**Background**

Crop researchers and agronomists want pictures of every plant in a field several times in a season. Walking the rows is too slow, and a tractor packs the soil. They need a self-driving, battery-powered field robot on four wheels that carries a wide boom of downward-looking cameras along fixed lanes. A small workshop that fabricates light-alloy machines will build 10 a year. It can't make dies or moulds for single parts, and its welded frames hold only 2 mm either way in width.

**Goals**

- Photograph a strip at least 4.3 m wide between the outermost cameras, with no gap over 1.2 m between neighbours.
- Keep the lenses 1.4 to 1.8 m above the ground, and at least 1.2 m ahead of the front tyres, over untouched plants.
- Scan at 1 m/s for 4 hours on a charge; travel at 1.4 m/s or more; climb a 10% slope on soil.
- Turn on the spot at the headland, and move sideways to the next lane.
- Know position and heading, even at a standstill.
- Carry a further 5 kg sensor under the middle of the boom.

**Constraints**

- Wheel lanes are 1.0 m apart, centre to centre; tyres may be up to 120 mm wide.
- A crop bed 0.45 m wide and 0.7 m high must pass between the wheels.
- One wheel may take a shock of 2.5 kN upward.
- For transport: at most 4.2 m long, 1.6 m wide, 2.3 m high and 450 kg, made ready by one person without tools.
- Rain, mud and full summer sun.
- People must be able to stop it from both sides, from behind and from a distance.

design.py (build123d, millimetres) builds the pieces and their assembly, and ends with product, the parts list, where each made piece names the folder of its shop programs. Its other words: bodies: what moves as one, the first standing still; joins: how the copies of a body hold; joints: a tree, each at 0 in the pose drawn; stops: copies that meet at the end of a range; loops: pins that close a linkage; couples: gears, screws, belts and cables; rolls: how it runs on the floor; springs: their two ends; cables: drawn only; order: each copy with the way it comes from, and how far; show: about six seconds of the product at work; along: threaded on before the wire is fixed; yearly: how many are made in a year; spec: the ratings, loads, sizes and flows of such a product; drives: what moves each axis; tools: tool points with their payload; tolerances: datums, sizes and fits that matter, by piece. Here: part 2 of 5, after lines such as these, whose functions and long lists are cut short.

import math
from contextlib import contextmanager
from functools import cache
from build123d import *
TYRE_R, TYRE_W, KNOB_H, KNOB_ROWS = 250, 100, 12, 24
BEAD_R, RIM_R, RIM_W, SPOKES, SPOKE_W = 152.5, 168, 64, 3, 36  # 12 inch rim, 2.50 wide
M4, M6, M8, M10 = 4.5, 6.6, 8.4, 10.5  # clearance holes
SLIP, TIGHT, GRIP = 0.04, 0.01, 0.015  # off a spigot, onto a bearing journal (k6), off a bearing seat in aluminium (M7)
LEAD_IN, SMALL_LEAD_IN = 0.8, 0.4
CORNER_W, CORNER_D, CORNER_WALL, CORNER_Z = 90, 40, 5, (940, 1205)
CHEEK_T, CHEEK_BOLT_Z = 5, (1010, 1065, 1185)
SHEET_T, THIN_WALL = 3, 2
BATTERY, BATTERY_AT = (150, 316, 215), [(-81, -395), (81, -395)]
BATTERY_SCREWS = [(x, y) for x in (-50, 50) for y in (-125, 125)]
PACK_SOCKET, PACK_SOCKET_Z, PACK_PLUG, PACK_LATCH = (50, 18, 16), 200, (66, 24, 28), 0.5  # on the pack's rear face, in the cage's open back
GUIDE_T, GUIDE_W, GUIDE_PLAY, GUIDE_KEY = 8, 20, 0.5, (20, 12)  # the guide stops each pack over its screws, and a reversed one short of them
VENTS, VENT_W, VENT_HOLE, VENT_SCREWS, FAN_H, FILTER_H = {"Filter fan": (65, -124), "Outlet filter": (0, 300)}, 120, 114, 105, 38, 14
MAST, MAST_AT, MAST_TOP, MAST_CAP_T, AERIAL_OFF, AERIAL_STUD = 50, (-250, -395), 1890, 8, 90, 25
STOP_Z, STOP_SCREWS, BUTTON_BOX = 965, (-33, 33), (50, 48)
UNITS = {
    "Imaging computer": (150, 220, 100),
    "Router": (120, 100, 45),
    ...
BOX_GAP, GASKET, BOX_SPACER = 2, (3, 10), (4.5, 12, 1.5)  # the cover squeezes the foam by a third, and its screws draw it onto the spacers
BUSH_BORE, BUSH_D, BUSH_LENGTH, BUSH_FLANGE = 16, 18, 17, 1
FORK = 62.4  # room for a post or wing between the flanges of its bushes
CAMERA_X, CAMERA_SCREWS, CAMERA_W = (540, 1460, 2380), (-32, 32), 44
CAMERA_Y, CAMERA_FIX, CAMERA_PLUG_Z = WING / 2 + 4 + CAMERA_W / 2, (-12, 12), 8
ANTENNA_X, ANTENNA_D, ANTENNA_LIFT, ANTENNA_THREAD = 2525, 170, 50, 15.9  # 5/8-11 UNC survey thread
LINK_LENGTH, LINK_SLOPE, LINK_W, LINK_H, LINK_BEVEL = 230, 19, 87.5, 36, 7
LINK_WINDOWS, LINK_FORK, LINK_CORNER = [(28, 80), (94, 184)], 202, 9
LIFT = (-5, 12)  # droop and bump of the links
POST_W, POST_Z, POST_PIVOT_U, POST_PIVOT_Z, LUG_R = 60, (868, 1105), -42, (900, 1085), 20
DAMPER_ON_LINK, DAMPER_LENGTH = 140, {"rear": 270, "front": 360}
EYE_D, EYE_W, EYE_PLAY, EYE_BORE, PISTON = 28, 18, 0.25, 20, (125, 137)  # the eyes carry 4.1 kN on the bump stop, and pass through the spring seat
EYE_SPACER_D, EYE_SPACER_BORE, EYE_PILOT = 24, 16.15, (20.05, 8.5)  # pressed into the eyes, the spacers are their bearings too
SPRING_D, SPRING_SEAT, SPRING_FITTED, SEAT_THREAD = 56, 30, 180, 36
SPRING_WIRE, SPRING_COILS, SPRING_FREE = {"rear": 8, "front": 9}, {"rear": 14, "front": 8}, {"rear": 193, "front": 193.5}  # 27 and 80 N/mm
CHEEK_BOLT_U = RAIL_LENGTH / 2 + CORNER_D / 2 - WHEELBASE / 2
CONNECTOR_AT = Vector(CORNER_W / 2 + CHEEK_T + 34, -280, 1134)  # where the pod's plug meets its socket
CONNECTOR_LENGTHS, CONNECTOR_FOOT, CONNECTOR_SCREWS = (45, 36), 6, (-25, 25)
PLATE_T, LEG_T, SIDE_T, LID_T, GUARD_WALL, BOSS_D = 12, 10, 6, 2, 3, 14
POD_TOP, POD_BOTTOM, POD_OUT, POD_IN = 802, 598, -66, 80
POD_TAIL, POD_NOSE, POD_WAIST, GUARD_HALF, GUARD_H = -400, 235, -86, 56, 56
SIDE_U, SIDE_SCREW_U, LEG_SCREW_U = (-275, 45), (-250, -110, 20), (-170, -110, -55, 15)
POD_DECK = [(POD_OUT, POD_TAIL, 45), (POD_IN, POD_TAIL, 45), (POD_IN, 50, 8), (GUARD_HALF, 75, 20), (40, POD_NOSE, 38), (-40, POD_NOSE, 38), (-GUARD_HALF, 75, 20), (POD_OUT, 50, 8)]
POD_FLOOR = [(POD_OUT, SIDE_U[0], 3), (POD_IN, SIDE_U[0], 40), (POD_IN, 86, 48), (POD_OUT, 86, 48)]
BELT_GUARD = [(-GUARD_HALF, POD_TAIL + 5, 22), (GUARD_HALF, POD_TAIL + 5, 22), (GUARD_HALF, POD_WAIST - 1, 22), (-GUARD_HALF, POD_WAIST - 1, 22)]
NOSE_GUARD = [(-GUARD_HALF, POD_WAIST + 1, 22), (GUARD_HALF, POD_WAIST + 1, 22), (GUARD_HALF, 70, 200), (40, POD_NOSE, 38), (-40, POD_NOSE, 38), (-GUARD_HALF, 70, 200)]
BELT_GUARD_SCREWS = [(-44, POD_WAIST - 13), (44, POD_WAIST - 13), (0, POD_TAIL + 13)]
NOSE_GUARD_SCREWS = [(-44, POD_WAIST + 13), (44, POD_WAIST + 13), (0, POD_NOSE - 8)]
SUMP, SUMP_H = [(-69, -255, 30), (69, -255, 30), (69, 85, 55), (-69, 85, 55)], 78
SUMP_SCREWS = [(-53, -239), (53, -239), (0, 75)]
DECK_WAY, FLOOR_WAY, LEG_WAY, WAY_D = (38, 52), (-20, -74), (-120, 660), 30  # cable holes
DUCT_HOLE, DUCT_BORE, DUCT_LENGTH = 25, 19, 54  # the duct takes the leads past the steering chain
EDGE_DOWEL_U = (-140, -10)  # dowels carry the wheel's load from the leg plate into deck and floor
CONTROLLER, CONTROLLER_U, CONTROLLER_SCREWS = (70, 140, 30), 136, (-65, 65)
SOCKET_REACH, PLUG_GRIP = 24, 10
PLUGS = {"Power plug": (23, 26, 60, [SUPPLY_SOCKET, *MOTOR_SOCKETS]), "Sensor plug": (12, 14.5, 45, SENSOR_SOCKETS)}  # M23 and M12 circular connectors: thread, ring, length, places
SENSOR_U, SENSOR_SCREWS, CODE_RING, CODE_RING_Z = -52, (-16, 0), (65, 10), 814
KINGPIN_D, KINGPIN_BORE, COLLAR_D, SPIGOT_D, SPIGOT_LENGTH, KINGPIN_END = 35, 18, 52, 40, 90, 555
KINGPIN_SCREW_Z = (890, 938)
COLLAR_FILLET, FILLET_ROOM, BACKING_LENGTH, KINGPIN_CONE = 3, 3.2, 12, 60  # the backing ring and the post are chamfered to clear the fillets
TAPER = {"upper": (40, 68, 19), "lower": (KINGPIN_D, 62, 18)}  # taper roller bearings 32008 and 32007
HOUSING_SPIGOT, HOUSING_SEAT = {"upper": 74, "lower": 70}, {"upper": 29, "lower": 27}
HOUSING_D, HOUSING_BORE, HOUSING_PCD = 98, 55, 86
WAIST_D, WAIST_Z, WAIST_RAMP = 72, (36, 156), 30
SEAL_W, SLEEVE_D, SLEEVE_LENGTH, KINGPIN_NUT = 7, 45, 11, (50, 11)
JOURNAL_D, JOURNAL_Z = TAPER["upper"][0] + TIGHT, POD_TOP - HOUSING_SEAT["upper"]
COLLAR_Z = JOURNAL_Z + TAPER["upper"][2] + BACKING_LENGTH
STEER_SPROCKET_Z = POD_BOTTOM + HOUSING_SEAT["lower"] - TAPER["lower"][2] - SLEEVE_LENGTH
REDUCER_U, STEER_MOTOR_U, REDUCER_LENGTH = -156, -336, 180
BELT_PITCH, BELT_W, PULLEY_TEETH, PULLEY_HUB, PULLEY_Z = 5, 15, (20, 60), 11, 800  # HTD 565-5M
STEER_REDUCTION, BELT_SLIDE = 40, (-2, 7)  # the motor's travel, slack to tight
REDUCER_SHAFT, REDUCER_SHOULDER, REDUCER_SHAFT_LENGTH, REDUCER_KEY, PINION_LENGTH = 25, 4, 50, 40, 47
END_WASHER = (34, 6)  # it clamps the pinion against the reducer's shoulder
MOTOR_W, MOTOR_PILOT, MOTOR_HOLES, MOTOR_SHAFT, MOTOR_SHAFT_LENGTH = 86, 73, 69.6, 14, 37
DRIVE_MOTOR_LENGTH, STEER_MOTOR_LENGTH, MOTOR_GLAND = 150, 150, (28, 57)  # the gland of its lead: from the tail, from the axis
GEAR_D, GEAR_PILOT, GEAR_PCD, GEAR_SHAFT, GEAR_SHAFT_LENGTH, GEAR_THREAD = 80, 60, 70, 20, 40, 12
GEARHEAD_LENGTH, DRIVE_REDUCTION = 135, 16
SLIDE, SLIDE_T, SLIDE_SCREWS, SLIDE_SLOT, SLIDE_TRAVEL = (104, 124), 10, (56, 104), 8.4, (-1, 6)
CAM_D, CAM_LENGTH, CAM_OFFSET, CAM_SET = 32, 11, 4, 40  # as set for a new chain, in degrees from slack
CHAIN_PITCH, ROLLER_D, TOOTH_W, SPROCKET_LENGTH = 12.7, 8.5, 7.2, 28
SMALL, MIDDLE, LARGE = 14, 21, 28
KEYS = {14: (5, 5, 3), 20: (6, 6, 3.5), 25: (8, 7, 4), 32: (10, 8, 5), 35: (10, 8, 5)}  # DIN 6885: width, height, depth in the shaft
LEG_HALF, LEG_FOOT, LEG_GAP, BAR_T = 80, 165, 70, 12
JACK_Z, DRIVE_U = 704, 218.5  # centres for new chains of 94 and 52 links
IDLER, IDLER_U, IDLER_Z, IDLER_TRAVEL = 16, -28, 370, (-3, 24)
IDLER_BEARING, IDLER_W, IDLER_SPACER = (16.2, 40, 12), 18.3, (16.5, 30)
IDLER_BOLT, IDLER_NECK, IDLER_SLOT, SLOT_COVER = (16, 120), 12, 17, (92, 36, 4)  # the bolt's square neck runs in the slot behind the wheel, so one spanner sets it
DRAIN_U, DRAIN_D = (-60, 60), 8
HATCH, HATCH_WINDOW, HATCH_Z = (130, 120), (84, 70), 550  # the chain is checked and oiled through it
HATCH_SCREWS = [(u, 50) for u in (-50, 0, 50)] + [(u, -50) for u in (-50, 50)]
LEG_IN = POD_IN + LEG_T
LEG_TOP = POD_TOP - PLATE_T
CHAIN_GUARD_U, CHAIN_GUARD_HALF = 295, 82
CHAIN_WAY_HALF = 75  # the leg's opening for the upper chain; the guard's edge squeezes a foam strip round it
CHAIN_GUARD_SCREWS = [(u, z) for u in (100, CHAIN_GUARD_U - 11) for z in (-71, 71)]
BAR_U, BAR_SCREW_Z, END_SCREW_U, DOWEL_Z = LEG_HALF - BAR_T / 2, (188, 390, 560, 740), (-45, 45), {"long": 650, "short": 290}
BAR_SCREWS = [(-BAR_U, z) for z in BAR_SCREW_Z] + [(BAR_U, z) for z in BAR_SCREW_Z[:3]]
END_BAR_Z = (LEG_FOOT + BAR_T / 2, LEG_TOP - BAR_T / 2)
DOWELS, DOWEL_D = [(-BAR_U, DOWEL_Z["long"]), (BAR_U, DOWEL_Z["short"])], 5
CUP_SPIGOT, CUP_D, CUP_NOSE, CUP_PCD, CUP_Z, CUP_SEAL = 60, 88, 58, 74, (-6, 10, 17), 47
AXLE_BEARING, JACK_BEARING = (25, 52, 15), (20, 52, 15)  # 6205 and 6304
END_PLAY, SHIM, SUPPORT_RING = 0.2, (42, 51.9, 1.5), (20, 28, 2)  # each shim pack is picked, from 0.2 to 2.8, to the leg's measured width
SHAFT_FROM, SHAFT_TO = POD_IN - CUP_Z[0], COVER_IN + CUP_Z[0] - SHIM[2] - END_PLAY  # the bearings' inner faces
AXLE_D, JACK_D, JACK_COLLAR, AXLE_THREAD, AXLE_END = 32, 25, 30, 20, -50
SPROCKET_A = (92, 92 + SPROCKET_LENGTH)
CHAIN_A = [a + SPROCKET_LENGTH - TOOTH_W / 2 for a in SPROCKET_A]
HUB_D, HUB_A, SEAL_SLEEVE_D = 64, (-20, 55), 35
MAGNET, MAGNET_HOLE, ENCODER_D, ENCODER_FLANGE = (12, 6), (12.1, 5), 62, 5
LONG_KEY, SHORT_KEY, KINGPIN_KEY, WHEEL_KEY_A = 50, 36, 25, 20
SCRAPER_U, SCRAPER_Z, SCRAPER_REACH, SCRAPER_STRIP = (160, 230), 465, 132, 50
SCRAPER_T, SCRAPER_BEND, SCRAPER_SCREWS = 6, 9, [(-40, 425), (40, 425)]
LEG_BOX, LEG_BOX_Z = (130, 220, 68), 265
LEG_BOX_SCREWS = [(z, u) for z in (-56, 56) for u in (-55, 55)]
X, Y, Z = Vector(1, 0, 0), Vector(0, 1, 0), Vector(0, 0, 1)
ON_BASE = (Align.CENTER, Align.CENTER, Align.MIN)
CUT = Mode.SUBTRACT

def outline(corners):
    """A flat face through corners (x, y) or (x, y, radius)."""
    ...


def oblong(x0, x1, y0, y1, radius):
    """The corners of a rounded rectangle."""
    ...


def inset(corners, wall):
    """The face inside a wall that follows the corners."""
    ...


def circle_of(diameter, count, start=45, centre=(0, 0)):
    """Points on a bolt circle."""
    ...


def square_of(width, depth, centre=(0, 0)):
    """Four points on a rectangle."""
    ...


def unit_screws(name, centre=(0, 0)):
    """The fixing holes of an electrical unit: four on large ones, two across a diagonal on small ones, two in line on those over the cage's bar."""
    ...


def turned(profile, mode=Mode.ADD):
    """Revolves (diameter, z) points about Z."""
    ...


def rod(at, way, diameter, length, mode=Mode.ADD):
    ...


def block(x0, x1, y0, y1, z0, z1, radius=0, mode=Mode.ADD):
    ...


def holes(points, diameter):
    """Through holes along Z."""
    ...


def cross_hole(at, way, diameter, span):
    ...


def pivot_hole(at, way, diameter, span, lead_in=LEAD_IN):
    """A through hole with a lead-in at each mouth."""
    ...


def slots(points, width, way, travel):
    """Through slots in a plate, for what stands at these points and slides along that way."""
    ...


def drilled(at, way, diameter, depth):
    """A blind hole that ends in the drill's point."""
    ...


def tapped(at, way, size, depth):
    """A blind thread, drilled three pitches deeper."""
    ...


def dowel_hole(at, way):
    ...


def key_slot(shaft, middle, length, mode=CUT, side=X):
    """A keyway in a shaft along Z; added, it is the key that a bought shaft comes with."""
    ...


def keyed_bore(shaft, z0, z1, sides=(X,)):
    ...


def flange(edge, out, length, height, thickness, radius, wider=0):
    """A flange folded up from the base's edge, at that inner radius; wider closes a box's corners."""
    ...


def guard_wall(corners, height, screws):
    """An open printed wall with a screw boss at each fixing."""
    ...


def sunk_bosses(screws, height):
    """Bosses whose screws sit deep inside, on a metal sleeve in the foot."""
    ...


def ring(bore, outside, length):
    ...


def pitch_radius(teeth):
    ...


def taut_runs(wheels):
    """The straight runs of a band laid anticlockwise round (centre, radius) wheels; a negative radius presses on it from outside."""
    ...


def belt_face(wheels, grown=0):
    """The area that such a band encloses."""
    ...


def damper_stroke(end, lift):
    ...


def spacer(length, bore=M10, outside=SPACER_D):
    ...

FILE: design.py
def link_openings():
    """The windows, and the fork, whose mouth flares to lead the post in."""
    half, mouth = FORK / 2, LINK_LENGTH + LINK_H / 2 - 3
    jaw = [(LINK_FORK, -half, LINK_CORNER), (mouth, -half), (mouth + 30, -half - 10, LINK_CORNER)]
    return [oblong(x0, x1, -half, half, LINK_CORNER) for x0, x1 in LINK_WINDOWS] + [jaw + [(x, -y, *radius) for x, y, *radius in reversed(jaw)]]


def make_suspension_link():
    """Along X from the frame pivot to the fork that takes the post; the damper stands in the long window."""
    with BuildPart() as link:
        block(-LINK_H / 2, LINK_LENGTH + LINK_H / 2, -LINK_W / 2, LINK_W / 2, -LINK_H / 2, LINK_H / 2)
        chamfer(link.edges().filter_by(Axis.Y), LINK_BEVEL)
        for corners in link_openings():
            extrude(outline(corners), LINK_H, both=True, mode=CUT)
        for x, diameter in ((0, BUSH_D), (DAMPER_ON_LINK, BUSH_BORE), (LINK_LENGTH, BUSH_BORE)):
            pivot_hole((x, 0, 0), Y, diameter, LINK_W)
    return link.part


def post_outline():
    """Seen along the pivots: u, and the height above the post's foot."""
    half, tip, top = POST_W / 2, POST_PIVOT_U - LUG_R, POST_Z[1] - POST_Z[0]
    low, high = (z - POST_Z[0] for z in POST_PIVOT_Z)
    return [(half, 0), (half, top), (tip, top, 18), (tip, high - 12, 18), (-half, high - 44, 15), (-half, low + 44, 15), (tip, low + 12, 18), (tip, low - 12, 18), (tip + low - 12, 0)]


def make_steering_post():
    with BuildPart() as post:
        extrude(Plane.XZ * outline(post_outline()), POST_W / 2, both=True)
        turned([(0, 0), (SPIGOT_D + 2 * FILLET_ROOM, 0), (SPIGOT_D, FILLET_ROOM), (SPIGOT_D, SPIGOT_LENGTH + 2), (0, SPIGOT_LENGTH + 2)], CUT)
        Hole(KINGPIN_BORE / 2)
        for z in POST_PIVOT_Z:
            pivot_hole((POST_PIVOT_U, 0, z - POST_Z[0]), Y, BUSH_D, POST_W)
        for z in KINGPIN_SCREW_Z:
            cross_hole((0, 0, z - POST_Z[0]), Y, M8, POST_W)
    return post.part


def eye_spacer_profile(fork):
    """The outside, from the pilot's end; the shoulder lies against the eye on z = 0."""
    (pilot, depth), length = EYE_PILOT, (fork - EYE_W) / 2 - EYE_PLAY
    return [(pilot - 2 * LEAD_IN, -depth), (pilot, LEAD_IN - depth), (pilot, 0), (EYE_SPACER_D, 0), (EYE_SPACER_D, length - 0.5), (EYE_SPACER_D - 1, length)]


def eye_spacer(fork):
    profile = eye_spacer_profile(fork)
    with BuildPart() as sleeve:
        turned([(EYE_SPACER_BORE, profile[0][1]), *profile, (EYE_SPACER_BORE, profile[-1][1])])
    return sleeve.part


def make_upper_eye_spacer():
    return eye_spacer(CORNER_W)


def make_lower_eye_spacer():
    return eye_spacer(FORK)


def make_rear_spring():
    return ring(SPRING_D - 2 * SPRING_WIRE["rear"], SPRING_D, SPRING_FITTED)


def make_front_spring():
    return ring(SPRING_D - 2 * SPRING_WIRE["front"], SPRING_D, SPRING_FITTED)


# ================================================================ Pod
KINGPIN_TOP = POST_Z[0] + SPIGOT_LENGTH
KINGPIN_THREAD_TOP = STEER_SPROCKET_Z - SPROCKET_LENGTH + 2
KINGPIN_KEY_Z, KINGPIN_KEYWAY = STEER_SPROCKET_Z - SPROCKET_LENGTH / 2, KINGPIN_KEY + KEYS[KINGPIN_D][0]


def kingpin_profile():
    """(diameter, z) up the outside, with the radius of each fillet; the upper bearing is tight, the lower one slides as the nut sets it."""
    spigot, seat = SPIGOT_D - SLIP, JOURNAL_Z - 1
    return [(KINGPIN_D - 2, KINGPIN_END), (KINGPIN_D, KINGPIN_END + 1), (KINGPIN_D, seat - KINGPIN_CONE), (JOURNAL_D, seat), (JOURNAL_D, COLLAR_Z, COLLAR_FILLET), (COLLAR_D, COLLAR_Z),
            (COLLAR_D, POST_Z[0]), (spigot, POST_Z[0], COLLAR_FILLET), (spigot, KINGPIN_TOP - 1), (spigot - 2, KINGPIN_TOP)]


def make_kingpin():
    with BuildPart() as pin:
        turned([(KINGPIN_BORE, KINGPIN_END), *kingpin_profile(), (KINGPIN_BORE, KINGPIN_TOP)])
        for side in (X, -X):
            key_slot(KINGPIN_D, KINGPIN_KEY_Z, KINGPIN_KEYWAY, side=side)
        for z in KINGPIN_SCREW_Z:
            cross_hole((0, 0, z), Y, 8, COLLAR_D)
    return pin.part


def backing_ring_profile():
    """Outside, from the bearing's end, and bore, from the collar's."""
    bore = TAPER["upper"][0] + 0.06
    return ([(COLLAR_D - 3.5, 0), (COLLAR_D, 3), (COLLAR_D, BACKING_LENGTH)], [(bore + 2 * FILLET_ROOM, BACKING_LENGTH), (bore, BACKING_LENGTH - FILLET_ROOM), (bore, 0)])


def make_backing_ring():
    """It bridges the fillet between the upper bearing and the kingpin's collar, and the seal runs on it."""
    outside, bore = backing_ring_profile()
    with BuildPart() as backing:
        turned(outside + bore)
    return backing.part


HOUSING_LENGTH = POD_TOP - POD_BOTTOM
HOUSING_WAIST = [(HOUSING_D, WAIST_Z[0]), (WAIST_D, WAIST_Z[0] + WAIST_RAMP), (WAIST_D, WAIST_Z[1] - WAIST_RAMP), (HOUSING_D, WAIST_Z[1])]


def housing_end(end):
    """Outside and bore of one end of the housing: (diameter, depth from the end face). The upper seat's shoulder is cut back for its bearing's cage."""
    spigot, cup, seat = HOUSING_SPIGOT[end] - SLIP, TAPER[end][1], HOUSING_SEAT[end]
    shoulder = [(cup - 7, seat), (cup - 7, seat + 5), (HOUSING_BORE, seat + 8)] if end == "upper" else [(HOUSING_BORE, seat)]
    return ([(spigot - 2 * LEAD_IN, 0), (spigot, LEAD_IN), (spigot, PLATE_T), (HOUSING_D, PLATE_T)],
            [(cup + 2 * LEAD_IN, 0), (cup - GRIP, LEAD_IN), (cup - GRIP, seat), *shoulder])


def make_steering_housing():
    lower, upper = (bore[::-1] + outside for outside, bore in map(housing_end, ("lower", "upper")))
    with BuildPart() as housing:
        turned(lower + HOUSING_WAIST + [(d, HOUSING_LENGTH - z) for d, z in reversed(upper)])
        for x, y in circle_of(HOUSING_PCD, 4):
            tapped((x, y, PLATE_T), Z, 6, 16)
            tapped((x, y, HOUSING_LENGTH - PLATE_T), -Z, 6, 16)
    return housing.part


def edge_holes():
    """Threads and dowel holes in the milled edges of deck and floor, for the side plate and the leg."""
    for u in SIDE_SCREW_U:
        tapped((POD_OUT, u, 0), X, 6, 17)
    for u in LEG_SCREW_U:
        tapped((POD_IN, u, 0), -X, 6, 17)
    for u in EDGE_DOWEL_U:
        dowel_hole((POD_IN, u, 0), -X)


def slide_screws(centre, away, across):
    """The clamp screws of a slide whose chain tightens as it moves away."""
    return [Vector(centre) + away * i + across * j for i, j in square_of(*SLIDE_SCREWS)]


def eccentric_at(centre, away, across):
    """The middle of the eccentric that bears on a gearbox, and its screw."""
    middle, turn = Vector(centre) - away * (GEAR_D + CAM_D) / 2, math.radians(CAM_SET)
    return middle, middle + (away * math.cos(turn) + across * math.sin(turn)) * CAM_OFFSET


def slide_way(centre, away, across):
    """A plate's window for a gearbox, with the slots of its slide and the thread of its eccentric."""
    slots([centre], GEAR_D + 1, away, SLIDE_TRAVEL)
    slots(slide_screws(centre, away, across), SLIDE_SLOT, away, SLIDE_TRAVEL)
    holes([eccentric_at(centre, away, across)[1]], 8)


REDUCER_SLIDE, GEARHEAD_SLIDE = ((0, REDUCER_U), -Y, X), ((DRIVE_U, JACK_Z), X, -Y)  # on the floor and on the leg plate


def make_gearbox_slide():
    with BuildPart() as slide:
        with BuildSketch():
            RectangleRounded(*SLIDE, 12)
        extrude(amount=SLIDE_T / 2, both=True)
        holes([(0, 0)], GEAR_PILOT)
        holes(circle_of(GEAR_PCD, 4), M6)
        holes(square_of(*SLIDE_SCREWS), 8)
    return slide.part


def make_pod_deck():
    with BuildPart() as deck:
        extrude(outline(POD_DECK), PLATE_T / 2, both=True)
        holes([(0, 0)], HOUSING_SPIGOT["upper"])
        holes(circle_of(HOUSING_PCD, 4), M6)
        slots([(0, REDUCER_U)], 46, -Y, SLIDE_TRAVEL)
        holes([DECK_WAY], KINGPIN_BORE)
        for thread, _, _, places in PLUGS.values():
            holes(places, thread + 1)
        slots([(0, STEER_MOTOR_U)], MOTOR_PILOT + 0.6, -Y, BELT_SLIDE)  # the steering motor slides to tighten its belt
        slots(square_of(MOTOR_HOLES, MOTOR_HOLES, (0, STEER_MOTOR_U)), M6, -Y, BELT_SLIDE)
        holes(BELT_GUARD_SCREWS + NOSE_GUARD_SCREWS, 6)
        holes([(0, CONTROLLER_U + u) for u in CONTROLLER_SCREWS] + [(0, SENSOR_U + u) for u in SENSOR_SCREWS], 4)
        edge_holes()
    return deck.part


def make_pod_floor():
    with BuildPart() as floor:
        extrude(outline(POD_FLOOR), PLATE_T / 2, both=True)
        holes([(0, 0)], HOUSING_SPIGOT["lower"])
        holes(circle_of(HOUSING_PCD, 4), M6)
        slide_way(*REDUCER_SLIDE)
        holes([FLOOR_WAY], DUCT_HOLE)
        holes(SUMP_SCREWS, 6)
        edge_holes()
    return floor.part


EDGE_Z = (POD_BOTTOM + PLATE_T / 2, POD_TOP - PLATE_T / 2)
EDGE_DOWELS = [(u, z) for u in EDGE_DOWEL_U for z in EDGE_Z]
CUP_SCREWS = [p for z in (TYRE_R, JACK_Z) for p in circle_of(CUP_PCD, 3, 90, (0, z))]


def make_pod_side():
    with BuildPart() as side:
        extrude(outline(oblong(*SIDE_U, POD_BOTTOM, POD_TOP, 3)), SIDE_T / 2, both=True)
        holes([(u, z) for u in SIDE_SCREW_U for z in EDGE_Z], M6)
    return side.part


def make_leg_plate():
    low, high = JACK_Z - CHAIN_GUARD_HALF, JACK_Z + CHAIN_GUARD_HALF
    corners = [(-LEG_HALF, LEG_FOOT, 3), (LEG_HALF, LEG_FOOT, 3), (LEG_HALF, low, 10), (CHAIN_GUARD_U, low, 14), (CHAIN_GUARD_U, high, 14), (LEG_HALF, high, 6),
               (LEG_HALF, POD_TOP, 6), (-190, POD_TOP, 3), (-190, POD_BOTTOM, 3), (-LEG_HALF, POD_BOTTOM, 20)]
    with BuildPart() as plate:
        extrude(outline(corners), LEG_T / 2, both=True)
        holes([(0, TYRE_R), (0, JACK_Z)], CUP_SPIGOT)
        slide_way(*GEARHEAD_SLIDE)
        slots([(IDLER_U, IDLER_Z)], IDLER_SLOT, X, (IDLER_TRAVEL[0] - IDLER_BOLT[0] / 2, IDLER_TRAVEL[1] + IDLER_BOLT[0] / 2))
        holes([LEG_WAY], WAY_D)
        holes([(u, z) for u in LEG_SCREW_U for z in EDGE_Z] + [(u, z) for u in END_SCREW_U for z in END_BAR_Z] + BAR_SCREWS, M6)
        holes(CUP_SCREWS + SCRAPER_SCREWS + [(u, JACK_Z + z) for u, z in CHAIN_GUARD_SCREWS], 6)
        holes(DOWELS + EDGE_DOWELS, DOWEL_D)
    return plate.part


def make_leg_cover():
    with BuildPart() as cover:  # cover, bars and hatch are bedded in sealant
        extrude(outline(oblong(-LEG_HALF, LEG_HALF, LEG_FOOT, LEG_TOP, 3)), LEG_T / 2, both=True)
        holes([(0, TYRE_R), (0, JACK_Z)], CUP_SPIGOT)
        holes(BAR_SCREWS, M6)
        holes(CUP_SCREWS + [(u, LEG_BOX_Z + z) for z, u in LEG_BOX_SCREWS] + [(u, HATCH_Z + z) for u, z in HATCH_SCREWS], 6)
        holes(DOWELS, DOWEL_D)
        slots([(IDLER_U, IDLER_Z)], IDLER_SLOT, X, IDLER_TRAVEL)
        with BuildSketch():
            with Locations((0, HATCH_Z)):
                RectangleRounded(*HATCH_WINDOW, 12)
        extrude(amount=LEG_T, both=True, mode=CUT)
    return cover.part


def make_leg_hatch():
    with BuildPart() as hatch:
        with BuildSketch():
            RectangleRounded(*HATCH, 8)
        extrude(amount=SHEET_T / 2, both=True)
        holes(HATCH_SCREWS, M6)
    return hatch.part


def leg_bar(start, end, screws, dowel=None, drains=()):
    """Flat bar along X between the two plates of a leg."""
    with BuildPart() as bar:
        block(start, end, 0, LEG_GAP, -BAR_T / 2, BAR_T / 2)
        for y, way in ((0, Y), (LEG_GAP, -Y)):
            for x in screws:
                tapped((x, y, 0), way, 6, 17)
            if dowel:
                dowel_hole((dowel, y, 0), way)
        if drains:
            holes([(x, LEG_GAP / 2) for x in drains], DRAIN_D)
    return bar.part


def make_long_leg_bar():
    return leg_bar(LEG_FOOT, LEG_TOP, BAR_SCREW_Z, DOWEL_Z["long"])


def make_short_leg_bar():
    return leg_bar(LEG_FOOT, JACK_Z - CHAIN_WAY_HALF, BAR_SCREW_Z[:3], DOWEL_Z["short"])


def make_leg_end_bar():
    return leg_bar(BAR_T - LEG_HALF + 0.5, LEG_HALF - BAR_T - 0.5, END_SCREW_U, drains=DRAIN_U)


def make_leg_top_bar():
    return leg_bar(BAR_T - LEG_HALF + 0.5, LEG_HALF, END_SCREW_U)


def cup_profile():
    """Outside and bore, each from the spigot's end to the nose."""
    spigot, seat = CUP_SPIGOT - SLIP, CUP_Z[0] + AXLE_BEARING[2]
    return ([(spigot - 2 * LEAD_IN, CUP_Z[0]), (spigot, CUP_Z[0] + LEAD_IN), (spigot, 0), (CUP_D, 0), (CUP_D, CUP_Z[1] - 1), (CUP_D - 2, CUP_Z[1]), (CUP_NOSE, CUP_Z[1]), (CUP_NOSE, CUP_Z[2] - 1), (CUP_NOSE - 2, CUP_Z[2])],
            [(AXLE_BEARING[1] + 2 * LEAD_IN, CUP_Z[0]), (AXLE_BEARING[1] - GRIP, CUP_Z[0] + LEAD_IN), (AXLE_BEARING[1] - GRIP, seat), (CUP_SEAL, seat), (CUP_SEAL, CUP_Z[2] - LEAD_IN), (CUP_SEAL + 2 * LEAD_IN, CUP_Z[2])])


def make_bearing_cup():
    outside, bore = cup_profile()
    with BuildPart() as cup:
        turned(outside + bore[::-1])
        holes(circle_of(CUP_PCD, 3, 0), M6)
    return cup.part


def journal(diameter, shoulder, way):
    """A bearing seat from its end to its shoulder."""
    end = shoulder + way * AXLE_BEARING[2]
    return [(diameter + TIGHT - 2 * LEAD_IN, end), (diameter + TIGHT, end - way * LEAD_IN), (diameter + TIGHT, shoulder)]


def shaft_body(diameter, start, end):
    body = diameter - SLIP / 2
    return [(body - 1, start), (body, start + 0.5), (body, end - 0.5), (body - 1, end)]


def jackshaft_profile():
    """A collar abuts the first bearing; the sprockets go on over the other end, where a support ring abuts the second."""
    bore, step = JACK_BEARING[0], SHAFT_TO - SUPPORT_RING[2]
    body = [(JACK_D - SLIP / 2, SPROCKET_A[0]), *shaft_body(JACK_D, SPROCKET_A[0], step)[2:], (bore + TIGHT, step)]
    return journal(bore, SHAFT_FROM, -1) + shaft_body(JACK_COLLAR, SHAFT_FROM, SPROCKET_A[0]) + body + journal(bore, SHAFT_TO, 1)[1::-1]


def make_jackshaft():
    profile = jackshaft_profile()
    with BuildPart() as shaft:
        turned([(0, profile[0][1]), *profile, (0, profile[-1][1])])
        key_slot(JACK_D, SPROCKET_A[1], LONG_KEY)
    return shaft.part


def axle_profile():
    seat, step, tight = AXLE_BEARING[0] - SLIP / 2, HUB_A[0] + 6, SHAFT_FROM - AXLE_BEARING[2]
    wheel_end = [(AXLE_THREAD - 3, AXLE_END), (AXLE_THREAD, AXLE_END + 1.5), (AXLE_THREAD, step), (seat - 2, step), (seat, step + 1), (seat, tight - 1)]
    return wheel_end + [(AXLE_BEARING[0] + TIGHT, tight), (AXLE_BEARING[0] + TIGHT, SHAFT_FROM)] + shaft_body(AXLE_D, SHAFT_FROM, SHAFT_TO) + journal(AXLE_BEARING[0], SHAFT_TO, 1)[::-1]


AXLE_KEY_A = SPROCKET_A[1] + SPROCKET_LENGTH / 2
AXLE_TAIL = SHAFT_TO + AXLE_BEARING[2]


def make_axle():
    with BuildPart() as axle:
        turned([(0, AXLE_END), *axle_profile(), (0, AXLE_TAIL)])
        key_slot(AXLE_BEARING[0], WHEEL_KEY_A, LONG_KEY)
        key_slot(AXLE_D, AXLE_KEY_A, SHORT_KEY)
        drilled((0, 0, AXLE_TAIL), -Z, *MAGNET_HOLE)
    return axle.part


def make_axle_sleeve():
    return spacer(SHAFT_FROM - AXLE_BEARING[2] - HUB_A[1], AXLE_BEARING[0] + 0.1, SEAL_SLEEVE_D)


def make_kingpin_sleeve():
    return spacer(SLEEVE_LENGTH, KINGPIN_D + 0.1, SLEEVE_D)


def make_shaft_end_washer():
    return spacer(END_WASHER[1], M10, END_WASHER[0])


def make_tensioner_eccentric():
    """Turned by a pin in the small hole, then clamped by its screw."""
    with BuildPart() as eccentric:
        Cylinder(CAM_D / 2, CAM_LENGTH, align=ON_BASE)
        chamfer(eccentric.edges().filter_by(GeomType.CIRCLE), 0.5)
        holes([(CAM_OFFSET, 0)], M8)
        holes([(-8, 0)], 5)
    return eccentric.part


IDLER_A = (CHAIN_A[1] - IDLER_W / 2, CHAIN_A[1] + IDLER_W / 2)


def make_long_idler_spacer():
    return spacer(IDLER_A[0] - LEG_IN, *IDLER_SPACER)


def make_short_idler_spacer():
    return spacer(LEG_IN + LEG_GAP - IDLER_A[1], *IDLER_SPACER)


def make_slot_cover():
    """A long washer that keeps the idler's slot shut wherever the bolt stands."""
    length, width, thickness = SLOT_COVER
    with BuildPart() as cover:
        with BuildSketch():
            SlotOverall(length, width)
            RectangleRounded(IDLER_SLOT, IDLER_SLOT, 1, mode=CUT)
        extrude(amount=thickness / 2, both=True)
    return cover.part


def make_cable_duct():
    tube = DUCT_HOLE - 0.4
    with BuildPart() as duct:
        turned([(DUCT_BORE, -DUCT_LENGTH, 1.5), (tube, -DUCT_LENGTH, 1), (tube, 0), (DUCT_HOLE + 5, 0), (DUCT_HOLE + 5, 3), (DUCT_BORE, 3, 2.5)])
    return duct.part


def make_scraper():
    """A strip along X on the leg plate, with a blade folded out over each end of the tyre."""
    edge, (near, far) = SCRAPER_Z - SCRAPER_T - SCRAPER_BEND, SCRAPER_U
    half = [(far, edge - SCRAPER_STRIP + 20, 10), (LEG_HALF, edge - SCRAPER_STRIP, 20)]
    with BuildPart() as scraper:
        corners = [(-far, edge), (-near, edge), (-near, edge - 6), (near, edge - 6), (near, edge), (far, edge), *half, *[(-x, y, r) for x, y, r in reversed(half)]]
        extrude(outline(corners), SCRAPER_T, dir=Z)
        holes(SCRAPER_SCREWS, M6)
        for side in (-1, 1):
            flange(Vector(side * (near + far) / 2, edge), Y, far - near, SCRAPER_REACH, SCRAPER_T, SCRAPER_BEND)
        fillet(scraper.edges().filter_by(Axis.Y).group_by(Axis.Z)[-1], 12)
    return scraper.part


def make_belt_guard():
    with BuildPart() as guard:
        guard_wall(BELT_GUARD, GUARD_H, BELT_GUARD_SCREWS)
    return guard.part

def make_nose_guard():
    with BuildPart() as guard:
        guard_wall(NOSE_GUARD, GUARD_H, NOSE_GUARD_SCREWS)
    return guard.part


def make_belt_lid():
    """Its tongue fills the slot of the nose lid."""
    with BuildPart() as lid:
        extrude(inset(BELT_GUARD, 0.5), LID_T / 2, both=True)
        block(-COLLAR_D / 2, COLLAR_D / 2, POD_WAIST - 10, -14, -LID_T / 2, LID_T / 2)
        holes(BELT_GUARD_SCREWS, M6)
        holes([(0, 0)], COLLAR_D + 2)
    return lid.part


def make_nose_lid():
    """Slotted, so that it slides off the kingpin and bares the controller."""
    with BuildPart() as lid:
        extrude(inset(NOSE_GUARD, 0.5), LID_T / 2, both=True)
        holes(NOSE_GUARD_SCREWS, M6)
        slots([(0, 0)], COLLAR_D + 2, Y, (POD_WAIST, 0))
    return lid.part


def make_steering_chain_guard():
    """A tub under the pod, drawn from its rim."""
    with BuildPart() as guard:
        extrude(outline(SUMP), SUMP_H, dir=Z)
        fillet(guard.edges().group_by(Axis.Z)[-1], 4)
        extrude(inset(SUMP, GUARD_WALL), SUMP_H - GUARD_WALL, dir=Z, mode=CUT)
        sunk_bosses(SUMP_SCREWS, SUMP_H - 2)
        holes([(0, REDUCER_U)], 5)  # drain
    return guard.part


CHAIN_GUARD_H = LEG_GAP + LEG_T
PANE = (118, 274, 66, 2)  # from, to, half height, thickness


def make_drive_chain_guard():
    """Along X from the leg; the face is a truss with two glazed windows."""
    half = CHAIN_GUARD_HALF
    corners = [(LEG_HALF + BOX_GAP, -half), (CHAIN_GUARD_U, -half, 14), (CHAIN_GUARD_U, half, 14), (LEG_HALF + BOX_GAP, half)]
    with BuildPart() as guard:
        extrude(outline(corners), CHAIN_GUARD_H, dir=Z)
        block(0, CHAIN_GUARD_U - GUARD_WALL, GUARD_WALL - half, half - GUARD_WALL, 0, CHAIN_GUARD_H - 4, 14 - GUARD_WALL, CUT)
        sunk_bosses(CHAIN_GUARD_SCREWS, CHAIN_GUARD_H)
        for up in (-1, 1):
            window = [(PANE[0] - 8, up * 60, 3), (PANE[1] - 6, up * 60, 4), (PANE[1] - 6, up * 4, 4)]
            extrude(Plane.XY.offset(CHAIN_GUARD_H) * outline(window), 4, dir=-Z, mode=CUT)
    return guard.part


def make_guard_window():
    with BuildPart() as pane:
        extrude(outline(oblong(PANE[0], PANE[1], -PANE[2], PANE[2], 8)), PANE[3] / 2, both=True)
    return pane.part


LEG_BOX_OUTLINE = oblong(-LEG_BOX[0] / 2, LEG_BOX[0] / 2, -LEG_BOX[1] / 2, LEG_BOX[1] / 2, 12)
LEG_BOX_WAYS = [(35, -95), (35, 95)]


def make_encoder_box():
    with BuildPart() as box:
        extrude(outline(LEG_BOX_OUTLINE), LEG_BOX[2], dir=Z)
        extrude(Plane.XY.offset(GUARD_WALL) * inset(LEG_BOX_OUTLINE, GUARD_WALL), LEG_BOX[2], dir=Z, mode=CUT)
        with Locations(*LEG_BOX_SCREWS):
            Cylinder(BOSS_D / 2, LEG_BOX[2], align=ON_BASE)
        holes(LEG_BOX_SCREWS, 7)
        rod((TYRE_R - LEG_BOX_Z, 0, 0), Z, CUP_D + 2, GUARD_WALL, CUT)
        holes(LEG_BOX_WAYS, 8.5)  # one takes the lead, the other breathes
    return box.part


def make_encoder_lid():
    with BuildPart() as lid:
        extrude(outline(LEG_BOX_OUTLINE), LID_T / 2, both=True)
        holes(LEG_BOX_SCREWS, M6)
    return lid.part


# ================================================================ Bought parts, to their outside sizes
def make_tyre():
    crown, half, bead = TYRE_R - KNOB_H, TYRE_W / 2 - 2, RIM_W / 2
    with BuildPart() as tyre:
        with BuildSketch(Plane.XZ):
            with BuildLine():
                Polyline((RIM_R, -bead), (BEAD_R, -bead), (BEAD_R, bead), (RIM_R, bead))
                ThreePointArc((RIM_R, bead), (195, half), (crown - 18, half - 5))
                ThreePointArc((crown - 18, half - 5), (crown, 0), (crown - 18, 5 - half))
                ThreePointArc((crown - 18, 5 - half), (195, -half), (RIM_R, -bead))
            make_face()
        revolve(axis=Axis.Z)
        rows = [(crown + 4, 0, 0, 0), (crown - 1, 21, 20, 0.5), (crown - 1, -21, -20, 0.5), (crown - 13, 39, 42, 0), (crown - 13, -39, -42, 0)]  # radius, across, lean, stagger
        with Locations(*[Rot(0, 0, (k + stagger) * 360 / KNOB_ROWS) * Pos(r, 0, z) * Rot(0, -lean, 0) for r, z, lean, stagger in rows for k in range(KNOB_ROWS)]):
            Box(18, 24, 19)
        Cylinder(TYRE_R, 2 * TYRE_W, mode=Mode.INTERSECT)
    return tyre.part


def make_wheel_rim():
    bead, seat, lip, well = RIM_W / 2, 2 * BEAD_R, 2 * RIM_R, 2 * BEAD_R - 34
    side = [(seat, bead), (lip, bead), (lip, bead + 5, 2), (seat - 10, bead + 5, 4), (seat - 14, 18), (well, 11)]
    with BuildPart() as rim:
        turned(side + [(p[0], -p[1], *p[2:]) for p in reversed(side)])
        with BuildSketch() as web:
            Circle(well / 2 + 2)
            Circle(well / 2 - 3, mode=CUT)
            Circle(HUB_D / 2 + 18)
            with PolarLocations(well / 4, SPOKES):
                Rectangle(well / 2 - 3, SPOKE_W)
            fillet([v for wire in web.face().inner_wires() for v in wire.vertices()], 22)
        extrude(amount=10, both=True)
        with BuildSketch(Plane.XY.offset(-10)):
            with PolarLocations(88, SPOKES):
                SlotOverall(80, 14)
        extrude(amount=5, mode=CUT)
        turned([(0, HUB_A[0]), (HUB_D - 12, HUB_A[0]), (HUB_D - 4, -10), (HUB_D, 10), (HUB_D - 16, HUB_A[1]), (0, HUB_A[1])])
        for x, y in circle_of(HUB_D + 16, 2 * SPOKES, 30):  # heads of the hub's bolts
            rod((x, y, -10), -Z, 11, 5)
        keyed_bore(AXLE_BEARING[0], *HUB_A)
        rod((-well / 2, 0, 0), X, 8, 30)  # tyre valve
    return rim.part


def motor_case(length):
    """The flange's face is z = 0 and the shaft points up; the lead leaves on +X."""
    half = MOTOR_W / 2
    with BuildPart() as case:
        block(-half, half, -half, half, -length, 0, 6)
        for x, y in square_of(MOTOR_W, MOTOR_W):
            rod((x, y, -length), Z, 38, length - 10, CUT)
        chamfer(case.edges().group_by(Axis.Z)[0], 4)
        rod((0, 0, 0), Z, MOTOR_PILOT, 2)
        rod((half, 0, MOTOR_GLAND[0] - length), X, 18, MOTOR_GLAND[1] - half)
        rod((0, 0, -length), -Z, 26, 3)
        block(-16, 16, -3, 3, -length - 11, -length - 3, 2)  # a quarter turn of this knob lifts the brake until it is next powered
        holes(square_of(MOTOR_HOLES, MOTOR_HOLES), M6)
        turned([(0, 2), (MOTOR_SHAFT + 0.1, 2), (MOTOR_SHAFT + 0.1, -20), (45, -20), (45, -90), (MOTOR_SHAFT + 0.1, -90), (MOTOR_SHAFT + 0.1, -120), (0, -120)], CUT)
    return case.part


def make_drive_motor():
    return motor_case(DRIVE_MOTOR_LENGTH)


def make_steering_motor():
    return motor_case(STEER_MOTOR_LENGTH)


def make_motor_rotor():
    with BuildPart() as rotor:
        turned([(0, MOTOR_SHAFT_LENGTH), (MOTOR_SHAFT, MOTOR_SHAFT_LENGTH), (MOTOR_SHAFT, -20.1), (44, -20.1), (44, -89.9), (MOTOR_SHAFT, -89.9), (MOTOR_SHAFT, -119), (0, -119)])
        key_slot(MOTOR_SHAFT, MOTOR_SHAFT_LENGTH - 13, 22, Mode.ADD)
    return rotor.part


def planetary_case(length, neck):
    """The output face is z = 0 and the output shaft points up."""
    pilot = GEAR_PILOT - SLIP
    turned([(neck + 0.1, 3), (pilot - 1, 3), (pilot, 2.5), (pilot, 0), (GEAR_D, 0), (GEAR_D, -length), (MOTOR_SHAFT + 0.1, -length), (MOTOR_SHAFT + 0.1, -75), (30.1, -75), (30.1, -60),
            (60.2, -60), (60.2, -35), (neck + 0.1, -35)])
    for x, y in circle_of(GEAR_PCD, 4):
        rod((x, y, 0), -Z, 6, GEAR_THREAD, CUT)


def make_drive_gearhead():
    half = MOTOR_W / 2
    with BuildPart() as case:
        planetary_case(GEARHEAD_LENGTH, GEAR_SHAFT)
        block(-half, half, -half, half, -GEARHEAD_LENGTH, 24 - GEARHEAD_LENGTH, 6)
        rod((0, 0, -GEARHEAD_LENGTH), Z, MOTOR_PILOT + SLIP, 3, CUT)
        rod((0, 0, -GEARHEAD_LENGTH), Z, 32, 43, CUT)
        for x, y in square_of(MOTOR_HOLES, MOTOR_HOLES):
            rod((x, y, -GEARHEAD_LENGTH), Z, 6, 17, CUT)
    return case.part


def make_steering_reducer():
    with BuildPart() as case:
        planetary_case(REDUCER_LENGTH, REDUCER_SHAFT + 10)
    return case.part


def make_planet_carrier():
    with BuildPart() as output:
        turned([(0, GEAR_SHAFT_LENGTH), (GEAR_SHAFT, GEAR_SHAFT_LENGTH), (GEAR_SHAFT, -35.1), (60, -35.1), (60, -59.9), (0, -59.9)])
        key_slot(GEAR_SHAFT, GEAR_SHAFT_LENGTH - 16, 28, Mode.ADD)
    return output.part


def make_reducer_output():
    end, neck = REDUCER_SHAFT_LENGTH, REDUCER_SHAFT + 10
    with BuildPart() as output:
        turned([(0, end), (REDUCER_SHAFT - 1, end), (REDUCER_SHAFT, end - 0.5), (REDUCER_SHAFT, REDUCER_SHOULDER), (neck, REDUCER_SHOULDER), (neck, -35.1), (60, -35.1), (60, -59.9), (0, -59.9)])
        key_slot(REDUCER_SHAFT, (REDUCER_SHOULDER + end) / 2, REDUCER_KEY, Mode.ADD)
        rod((0, 0, end), -Z, 10, 24, CUT)
    return output.part


def make_gearhead_input():
    hub = 42.9 - GEARHEAD_LENGTH
    with BuildPart() as sun:
        turned([(0, -60.1), (30, -60.1), (30, -74.9), (MOTOR_SHAFT, -74.9), (MOTOR_SHAFT, hub), (28, hub), (28, 8 - GEARHEAD_LENGTH), (0, 8 - GEARHEAD_LENGTH)])
        keyed_bore(MOTOR_SHAFT, -GEARHEAD_LENGTH, MOTOR_SHAFT_LENGTH - GEARHEAD_LENGTH)
    return sun.part


def make_reducer_input():
    end = POD_BOTTOM - LEG_TOP - MOTOR_SHAFT_LENGTH
    with BuildPart() as sun:
        turned([(0, -60.1), (30, -60.1), (30, -74.9), (MOTOR_SHAFT, -74.9), (MOTOR_SHAFT, end), (0, end)])
        rod((0, 0, -REDUCER_LENGTH - 0.1), -Z, 20, 15)
        key_slot(MOTOR_SHAFT, end + 13, 22, Mode.ADD)
    return sun.part


SPROCKET_HUB, SET_SCREW_Z, GEARHEAD_SCREW_Z = {SMALL: 41, MIDDLE: 55, LARGE: 60}, 10, 23


def toothed_disc(teeth, chain_z):
    radius, seat = pitch_radius(teeth), ROLLER_D / 2
    with BuildSketch(Plane.XY.offset(chain_z - TOOTH_W / 2)) as disc:
        Circle(radius + 2.6)
        with PolarLocations(radius, teeth, start_angle=0 if teeth % 2 else 90):
            Polygon((-1, -4.55), (5, -6.7), (5, 6.7), (-1, 4.55), align=None, mode=CUT)
            with Locations((0.55, 0)):
                Circle(seat + 0.6, mode=CUT)
    return disc.sketch


def make_idler_sprocket():
    """With the outer ring of its bearing."""
    hub = outer_ring(*IDLER_BEARING)
    with BuildPart() as wheel:
        extrude(toothed_disc(IDLER, IDLER_BEARING[2] / 2), TOOTH_W, dir=Z)
        Hole(IDLER_BEARING[1] / 2)
        add(hub)
    return wheel.part


def make_idler_inner_ring():
    return inner_ring(*IDLER_BEARING[:2], IDLER_W)


def sprocket(teeth, bore, length=SPROCKET_LENGTH, chain_z=SPROCKET_LENGTH - TOOTH_W / 2, screw_z=SET_SCREW_Z, keys=(X,)):
    """Hub on z = 0, keyway on +X, set screw opposite."""
    with BuildPart() as wheel:
        extrude(toothed_disc(teeth, chain_z), TOOTH_W, dir=Z)
        Cylinder(SPROCKET_HUB[teeth] / 2, length, align=ON_BASE)
        keyed_bore(bore, 0, length, keys)
        if screw_z:
            rod((0, 0, screw_z), -X, 6, SPROCKET_HUB[teeth] / 2, CUT)
    return wheel.part


def seated_rollers(centre, teeth, back, on, off):
    """The rollers in a sprocket's gaps, from where the chain runs on to where it leaves; one gap faces back."""
    first, final = (math.atan2(back.cross(p - centre).Z, back.dot(p - centre)) * teeth / math.tau for p in (on, off))
    return [centre + back.rotate(Axis.Z, k * 360 / teeth) * pitch_radius(teeth) for k in range(math.ceil(first), math.floor(final) + 1)]


def roller_chain(teeth0, teeth1, distance, idler=None):
    """A chain round a sprocket at the origin and one along +X, closed by a connecting link; an idler may bend its run on -Y."""
    plate, wheels = 5.5, [(Vector(), pitch_radius(teeth0)), (X * distance, pitch_radius(teeth1))]
    if idler:
        wheels.insert(1, (Vector(idler), -pitch_radius(IDLER)))
    *out, home = taut_runs(wheels)
    wraps = [seated_rollers(Vector(), teeth0, -X, home[1], out[0][0]), seated_rollers(X * distance, teeth1, X, out[-1][1], home[0])]
    if idler:
        wraps.insert(1, seated_rollers(Vector(idler), IDLER, Y, out[1][0], out[0][1])[::-1])
    rollers = sum(wraps, [])
    for before, after in zip(wraps, wraps[1:] + wraps[:1]):
        run = after[0] - before[-1]
        links = round(run.length / CHAIN_PITCH)
        rollers += [before[-1] + run * k / links for k in range(1, links)]
    with BuildPart() as chain:  # the side plates are drawn as two bands
        for z in (-7.5, 4):
            extrude(Plane.XY.offset(z) * belt_face(wheels, plate), 3.5, dir=Z)
        extrude(belt_face(wheels, -plate), 8, both=True, mode=CUT)
        with Locations(*rollers):
            Cylinder(ROLLER_D / 2, 8)
    return chain.part


PULLEY_HUB_D = dict(zip(PULLEY_TEETH, (26, 40)))


def pulley_radius(teeth):
    return teeth * BELT_PITCH / 2 / math.pi - 0.57


def pulley(teeth):
    radius, face = pulley_radius(teeth), BELT_W + 2
    with BuildPart() as wheel:
        with BuildSketch(Plane.XY.offset(PULLEY_HUB + 1)):
            Circle(radius)
            with PolarLocations(radius - 0.6, teeth):
                Circle(1.55, mode=CUT)
        extrude(amount=face)
        for z in (PULLEY_HUB, PULLEY_HUB + 1 + face):
            rod((0, 0, z), Z, 2 * radius + 5, 1)
        rod((0, 0, 0), Z, PULLEY_HUB_D[teeth], PULLEY_HUB)
        keyed_bore(MOTOR_SHAFT, 0, PULLEY_HUB + face + 2)
        rod((0, 0, PULLEY_HUB - 4.5), -X, 6, PULLEY_HUB_D[teeth] / 2, CUT)
    return wheel.part


def make_steering_belt():
    wheels = [(X * x, pulley_radius(teeth) + 0.02) for x, teeth in zip((0, REDUCER_U - STEER_MOTOR_U), PULLEY_TEETH)]
    with BuildPart() as belt:
        extrude(belt_face(wheels, 1.7), BELT_W / 2, both=True)
        extrude(belt_face(wheels), BELT_W, both=True, mode=CUT)
    return belt.part


def parallel_key(shaft, length, form=SlotOverall):
    width, height, _ = KEYS[shaft]
    with BuildPart() as key:
        with BuildSketch():
            form(length, width)
        extrude(amount=height)
    return key.part


def inner_ring(bore, outside, width):
    return ring(bore, bore + 0.32 * (outside - bore), width)


def outer_ring(bore, outside, width):
    return ring(bore + 0.32 * (outside - bore) + 0.1, outside, width)


def lip_seal(bore, outside, width=SEAL_W):
    with BuildPart() as seal:
        turned([(outside, 0), (outside, width), (bore + 3, width), (bore, width - 2), (bore, width - 3), (bore + 4, width - 2), (outside - 3, width - 2), (outside - 3, 0)])
    return seal.part


def make_end_cap():
    with BuildPart() as cap:
        Cylinder(CUP_SEAL / 2, SEAL_W, align=ON_BASE)
        Cylinder(CUP_SEAL / 2 - 2, SEAL_W - 2, align=ON_BASE, mode=CUT)
    return cap.part


def make_kingpin_nut():
    with BuildPart() as nut:
        turned([(KINGPIN_D, 0), (KINGPIN_NUT[0], 0), KINGPIN_NUT, (KINGPIN_D, KINGPIN_NUT[1])])
        with PolarLocations(KINGPIN_NUT[0] / 2, 4):
            Box(4, 5, 20, mode=CUT)
    return nut.part


def make_pivot_bush():
    """The flange lies on z = 0, the sleeve below it."""
    bore, outside, end = BUSH_BORE + SLIP, BUSH_D + SLIP, BUSH_FLANGE - BUSH_LENGTH
    with BuildPart() as bush:
        turned([(bore, BUSH_FLANGE, 1), (24, BUSH_FLANGE), (24, 0), (outside, 0), (outside, end + 1), (outside - 0.8, end), (bore + 0.6, end), (bore, end + 0.3)])
    return bush.part


def damper_body(end):
    """Drawn along Z from the rod's eye, at ride height."""
    top, collar = DAMPER_LENGTH[end], SPRING_SEAT + SPRING_FITTED
    low, high = PISTON[0] + damper_stroke(end, LIFT[0]), PISTON[1] + damper_stroke(end, LIFT[1])
    with BuildPart() as body:
        turned([(12.1, 85), (36, 85), (36, collar), (SPRING_D + 2, collar), (SPRING_D + 2, collar + 8), (36, collar + 8), (36, top - 24), (16, top - 18), (16, top - 8), (0, top - 8), (0, high), (28, high), (28, low), (12.1, low)])
        rod((0, 0, top - 37), Y, 20, 32)  # damping knob
        rod((-EYE_W / 2, 0, top), X, EYE_D, EYE_W)
        cross_hole((0, 0, top), X, EYE_BORE, EYE_W)
    return body.part


def make_damper_rod():
    with BuildPart() as piston:
        turned([(0, 8), (16, 8), (16, SPRING_SEAT - 10), (SEAT_THREAD, SPRING_SEAT - 10), (SEAT_THREAD, SPRING_SEAT + 16), (12, SPRING_SEAT + 16),
                (12, PISTON[0]), (27.9, PISTON[0]), (27.9, PISTON[1]), (0, PISTON[1])])
        rod((-EYE_W / 2, 0, 0), X, EYE_D, EYE_W)
        cross_hole((0, 0, 0), X, EYE_BORE, EYE_W)
    return piston.part


def make_spring_seat():
    with BuildPart() as seat:
        turned([(SEAT_THREAD, SPRING_SEAT - 8), (SPRING_D + 2, SPRING_SEAT - 8), (SPRING_D + 2, SPRING_SEAT), (SEAT_THREAD, SPRING_SEAT)])
    return seat.part


def make_motor_controller():
    """Each of its five sockets is keyed to its own plug; the deck is its heat sink."""
    width, length, height = CONTROLLER
    with BuildPart() as unit:
        block(-width / 2, width / 2, -length / 2, length / 2, 0, 3, 4)
        block(-width / 2, width / 2, 10 - length / 2, length / 2 - 10, 3, height, 3)
        for thread, _, _, places in PLUGS.values():
            for a, u in places:
                rod((a, u - CONTROLLER_U, 0), -Z, thread, SOCKET_REACH)
        holes([(0, u) for u in CONTROLLER_SCREWS], M4)
    return unit.part


def circular_plug(name):
    """From the mouth of its knurled ring, which is turned by hand, to its cable gland."""
    thread, outside, length, _ = PLUGS[name]
    with BuildPart() as plug:
        turned([(0, PLUG_GRIP), (thread, PLUG_GRIP), (thread, 0), (outside, 0), (outside, 16), (outside - 2, 17), (outside - 2, length - 12), (outside - 6, length), (0, length)])
    return plug.part


def make_power_plug():
    return circular_plug("Power plug")


def make_sensor_plug():
    return circular_plug("Sensor plug")


def make_steering_encoder():
    with BuildPart() as head:
        block(-10, 10, -22, 19, 0, 3, 1)
        block(-10, 10, 6, 19, 3, 24, 1)
        holes([(0, u) for u in SENSOR_SCREWS], M4)
    return head.part


def make_code_ring():
    return ring(COLLAR_D + 0.1, *CODE_RING)


def make_wheel_encoder():
    """It caps the inner bearing cup, under that cup's screws."""
    spigot, hollow = CUP_SEAL - 0.1, CUP_NOSE + 0.4
    with BuildPart() as head:
        turned([(0, 0), (spigot, 0), (spigot, SEAL_W + 0.5), (hollow, SEAL_W + 0.5), (hollow, 0), (CUP_D, 0), (CUP_D, ENCODER_FLANGE), (ENCODER_D, ENCODER_FLANGE), (ENCODER_D, 24), (0, 24)])
        holes(circle_of(CUP_PCD, 3, 0), M6)
    return head.part


def make_corner_socket():
    """Its mouth is z = 0, and its foot lies on -X."""
    foot, screws = CORNER_W / 2 + CHEEK_T - CONNECTOR_AT.X, CHEEK_BOLT_U - CONNECTOR_AT.Y
    with BuildPart() as socket:
        block(foot, 18, -18, 18, -CONNECTOR_LENGTHS[0], 0, 4)
        block(foot, foot + CONNECTOR_FOOT, -32, 32, screws - 10, screws + 10)
        turned([(0, 0), (26.2, 0), (26.2, -12), (27.2, -12), (27.2, -18), (0, -18)], CUT)
        block(0, 15.2, -2.1, 2.1, -18, 0, mode=CUT)
        for y in CONNECTOR_SCREWS:
            rod((foot, y, screws), X, M4, CONNECTOR_FOOT, CUT)
    return socket.part


def make_corner_plug():
    with BuildPart() as plug:
        turned([(0, -17), (25, -17), (27, -13), (27, -12.1), (26, -12.1), (26, 0), (32, 0), (32, 24), (22, CONNECTOR_LENGTHS[1]), (0, CONNECTOR_LENGTHS[1])])
        block(0, 15, -2, 2, -16, 0)
    return plug.part


def unit_case(name, fins=0):
    """An electrical unit on its base, with tapped holes underneath."""
    width, depth, height = UNITS[name]
    with BuildPart() as case:
        block(-width / 2, width / 2, -depth / 2, depth / 2, 0, height, 6)
        chamfer(case.edges().group_by(Axis.Z)[-1], 3)
        if fins:
            with Locations((0, 0, height)):
                with GridLocations((width - 14) / fins, 0, fins, 1):
                    Box((width - 14) / fins - 4, depth, 28, mode=CUT)
        for x, y in unit_screws(name):
            rod((x, y, 0), Z, 4, 12, CUT)
    return case.part


def make_isolator():
    case, top = unit_case("Isolator"), UNITS["Isolator"][2]
    with BuildPart() as switch:
        add(case)
        turned([(0, top), (12.1, top), (12.1, top - 8), (20.1, top - 8), (20.1, top - 13.1), (0, top - 13.1)], CUT)
    return switch.part


def make_isolator_key():
    with BuildPart() as key:
        turned([(0, -13), (20, -13), (20, -8), (12, -8), (12, 0), (38, 0), (38, 14), (0, 14)])
        block(-7, 7, -32, 32, 14, 38, 5)
    return key.part


PACK_FACE = Plane((0, -BATTERY[1] / 2, PACK_SOCKET_Z), x_dir=X, z_dir=-Y)


def pack_nose(play=0):
    """The section of a pack's plug; the cut corner keys it."""
    x, y = PACK_SOCKET[0] / 2 + play, PACK_SOCKET[1] / 2 + play
    return outline([(-x, -y), (x, -y), (x, y - 5), (x - 5, y), (-x, y)])


def make_battery():
    width, depth, height = BATTERY
    with BuildPart() as pack:
        block(-width / 2, width / 2, -depth / 2, depth / 2, 0, height, 8)
        block(-width / 2 - 1, width / 2 + 1, -depth / 2 - 1, depth / 2 + 1, 105, 113, 9)
        extrude(PACK_FACE * pack_nose(0.1), PACK_SOCKET[2] + 1, dir=Y, mode=CUT)
        extrude(PACK_FACE.offset(3 - PACK_SOCKET[2]) * pack_nose(PACK_LATCH + 0.1), 4, dir=Y, mode=CUT)
        for x, y in BATTERY_SCREWS:
            rod((x, y, 0), Z, 6, 12, CUT)
        with Locations((0, depth / 2, 0)):  # the notch for the guide's key
            Box(GUIDE_KEY[0] + 4, 2 * GUIDE_KEY[1] + 2, 2 * GUIDE_T + 2, mode=CUT)
        for face in (Plane((0, -depth / 2, height - 60), x_dir=X, z_dir=-Y), Plane((0, depth / 2 - 60, height))):  # two handles, folded flat
            with BuildSketch(face) as handle:
                RectangleRounded(130, 64, 14)
                RectangleRounded(114, 48, 6, mode=CUT)
            extrude(handle.sketch, 8)
    return pack.part


def pack_plug(side):
    """It latches into the pack at z = 0; its leads leave the hood on that side."""
    width, height, depth = PACK_PLUG
    with BuildPart() as plug:
        block(-width / 2, width / 2, -height / 2, height / 2, 0, depth, 4)
        chamfer(plug.edges().group_by(Axis.Z)[-1], 2)
        rod((0, 0, depth / 2), X * side, 22, width / 2 + 6)
        extrude(pack_nose(), PACK_SOCKET[2], dir=-Z)
        extrude(Plane.XY.offset(3.1 - PACK_SOCKET[2]) * pack_nose(PACK_LATCH), -2.9, taper=9)
    return plug.part


def make_left_pack_plug():
    return pack_plug(-1)


def make_right_pack_plug():
    return pack_plug(1)


def vent_case(height):
    """A square frame that hangs under the deck from z = 0, closed by a grille over a washable filter mat."""
    half = VENT_W / 2
    block(-half, half, -half, half, 0, height, 6)
    rod((0, 0, 0), Z, VENT_HOLE, height - 3, CUT)
    with Locations((0, 0, height)):
        with GridLocations(9, 0, 11, 1):
            Box(7, 94, 12, mode=CUT)
    for x, y in square_of(VENT_SCREWS, VENT_SCREWS):
        rod((x, y, 0), Z, 4, 10, CUT)


def make_filter_fan():
    with BuildPart() as fan:  # the impeller is left out
        vent_case(FAN_H + FILTER_H)
        rod((0, 0, 0), Z, 48, FAN_H - 4)
        with PolarLocations(0, 2, angular_range=180):
            Box(VENT_W, 5, 4, align=ON_BASE)
    return fan.part


def make_outlet_filter():
    with BuildPart() as outlet:
        vent_case(FILTER_H)
    return outlet.part


def make_button_box():
    half, height = BUTTON_BOX[0] / 2, BUTTON_BOX[1]
    with BuildPart() as box:
        block(-41, 41, -14, 14, 0, 4, 5)
        block(-half, half, -half, half, 0, height, 6)
        holes([(x, 0) for x in STOP_SCREWS], 5.5)
    return box.part


def make_reset_button():
    with BuildPart() as button:
        turned([(0, 0), (29, 0), (29, 10), (23, 10), (23, 8), (0, 8)])
    return button.part


def make_stop_button():
    with BuildPart() as button:
        turned([(0, 0), (22, 0), (22, 12), (44, 12), (44, 26, 8), (0, 28)])
    return button.part


def make_camera():
    """Its back is z = 0; the lens looks down."""
    half = CAMERA_W / 2
    with BuildPart() as camera:
        block(-half, half, -half, half, -70, 0, 3)
        turned([(0, -70), (36, -70), (36, -102), (30, -102), (28, -98), (0, -98)])
        for x in CAMERA_FIX:
            rod((x, 0, 0), -Z, 4, 12, CUT)
    return camera.part


def make_satellite_antenna():
    with BuildPart() as antenna:
        with BuildSketch(Plane.XZ):
            with BuildLine():
                Polyline((0, 58), (0, 0), (24, 0), (30, 10), (ANTENNA_D / 2, 20), (ANTENNA_D / 2, 30))
                ThreePointArc((ANTENNA_D / 2, 30), (ANTENNA_D / 2 - 6, 42), (ANTENNA_D / 2 - 18, 49))
                RadiusArc((ANTENNA_D / 2 - 18, 49), (0, 58), -260)
            make_face()
        revolve(axis=Axis.Z)
        rod((0, 0, 0), Z, ANTENNA_THREAD, 22, CUT)
    return antenna.part


def make_whip_aerial():
    with BuildPart() as aerial:
        turned([(0, -AERIAL_STUD), (10, -AERIAL_STUD), (10, 0), (18, 0), (18, 14), (11, 22), (10, 70), (6, 76), (5, 135), (0, 135)])
    return aerial.part
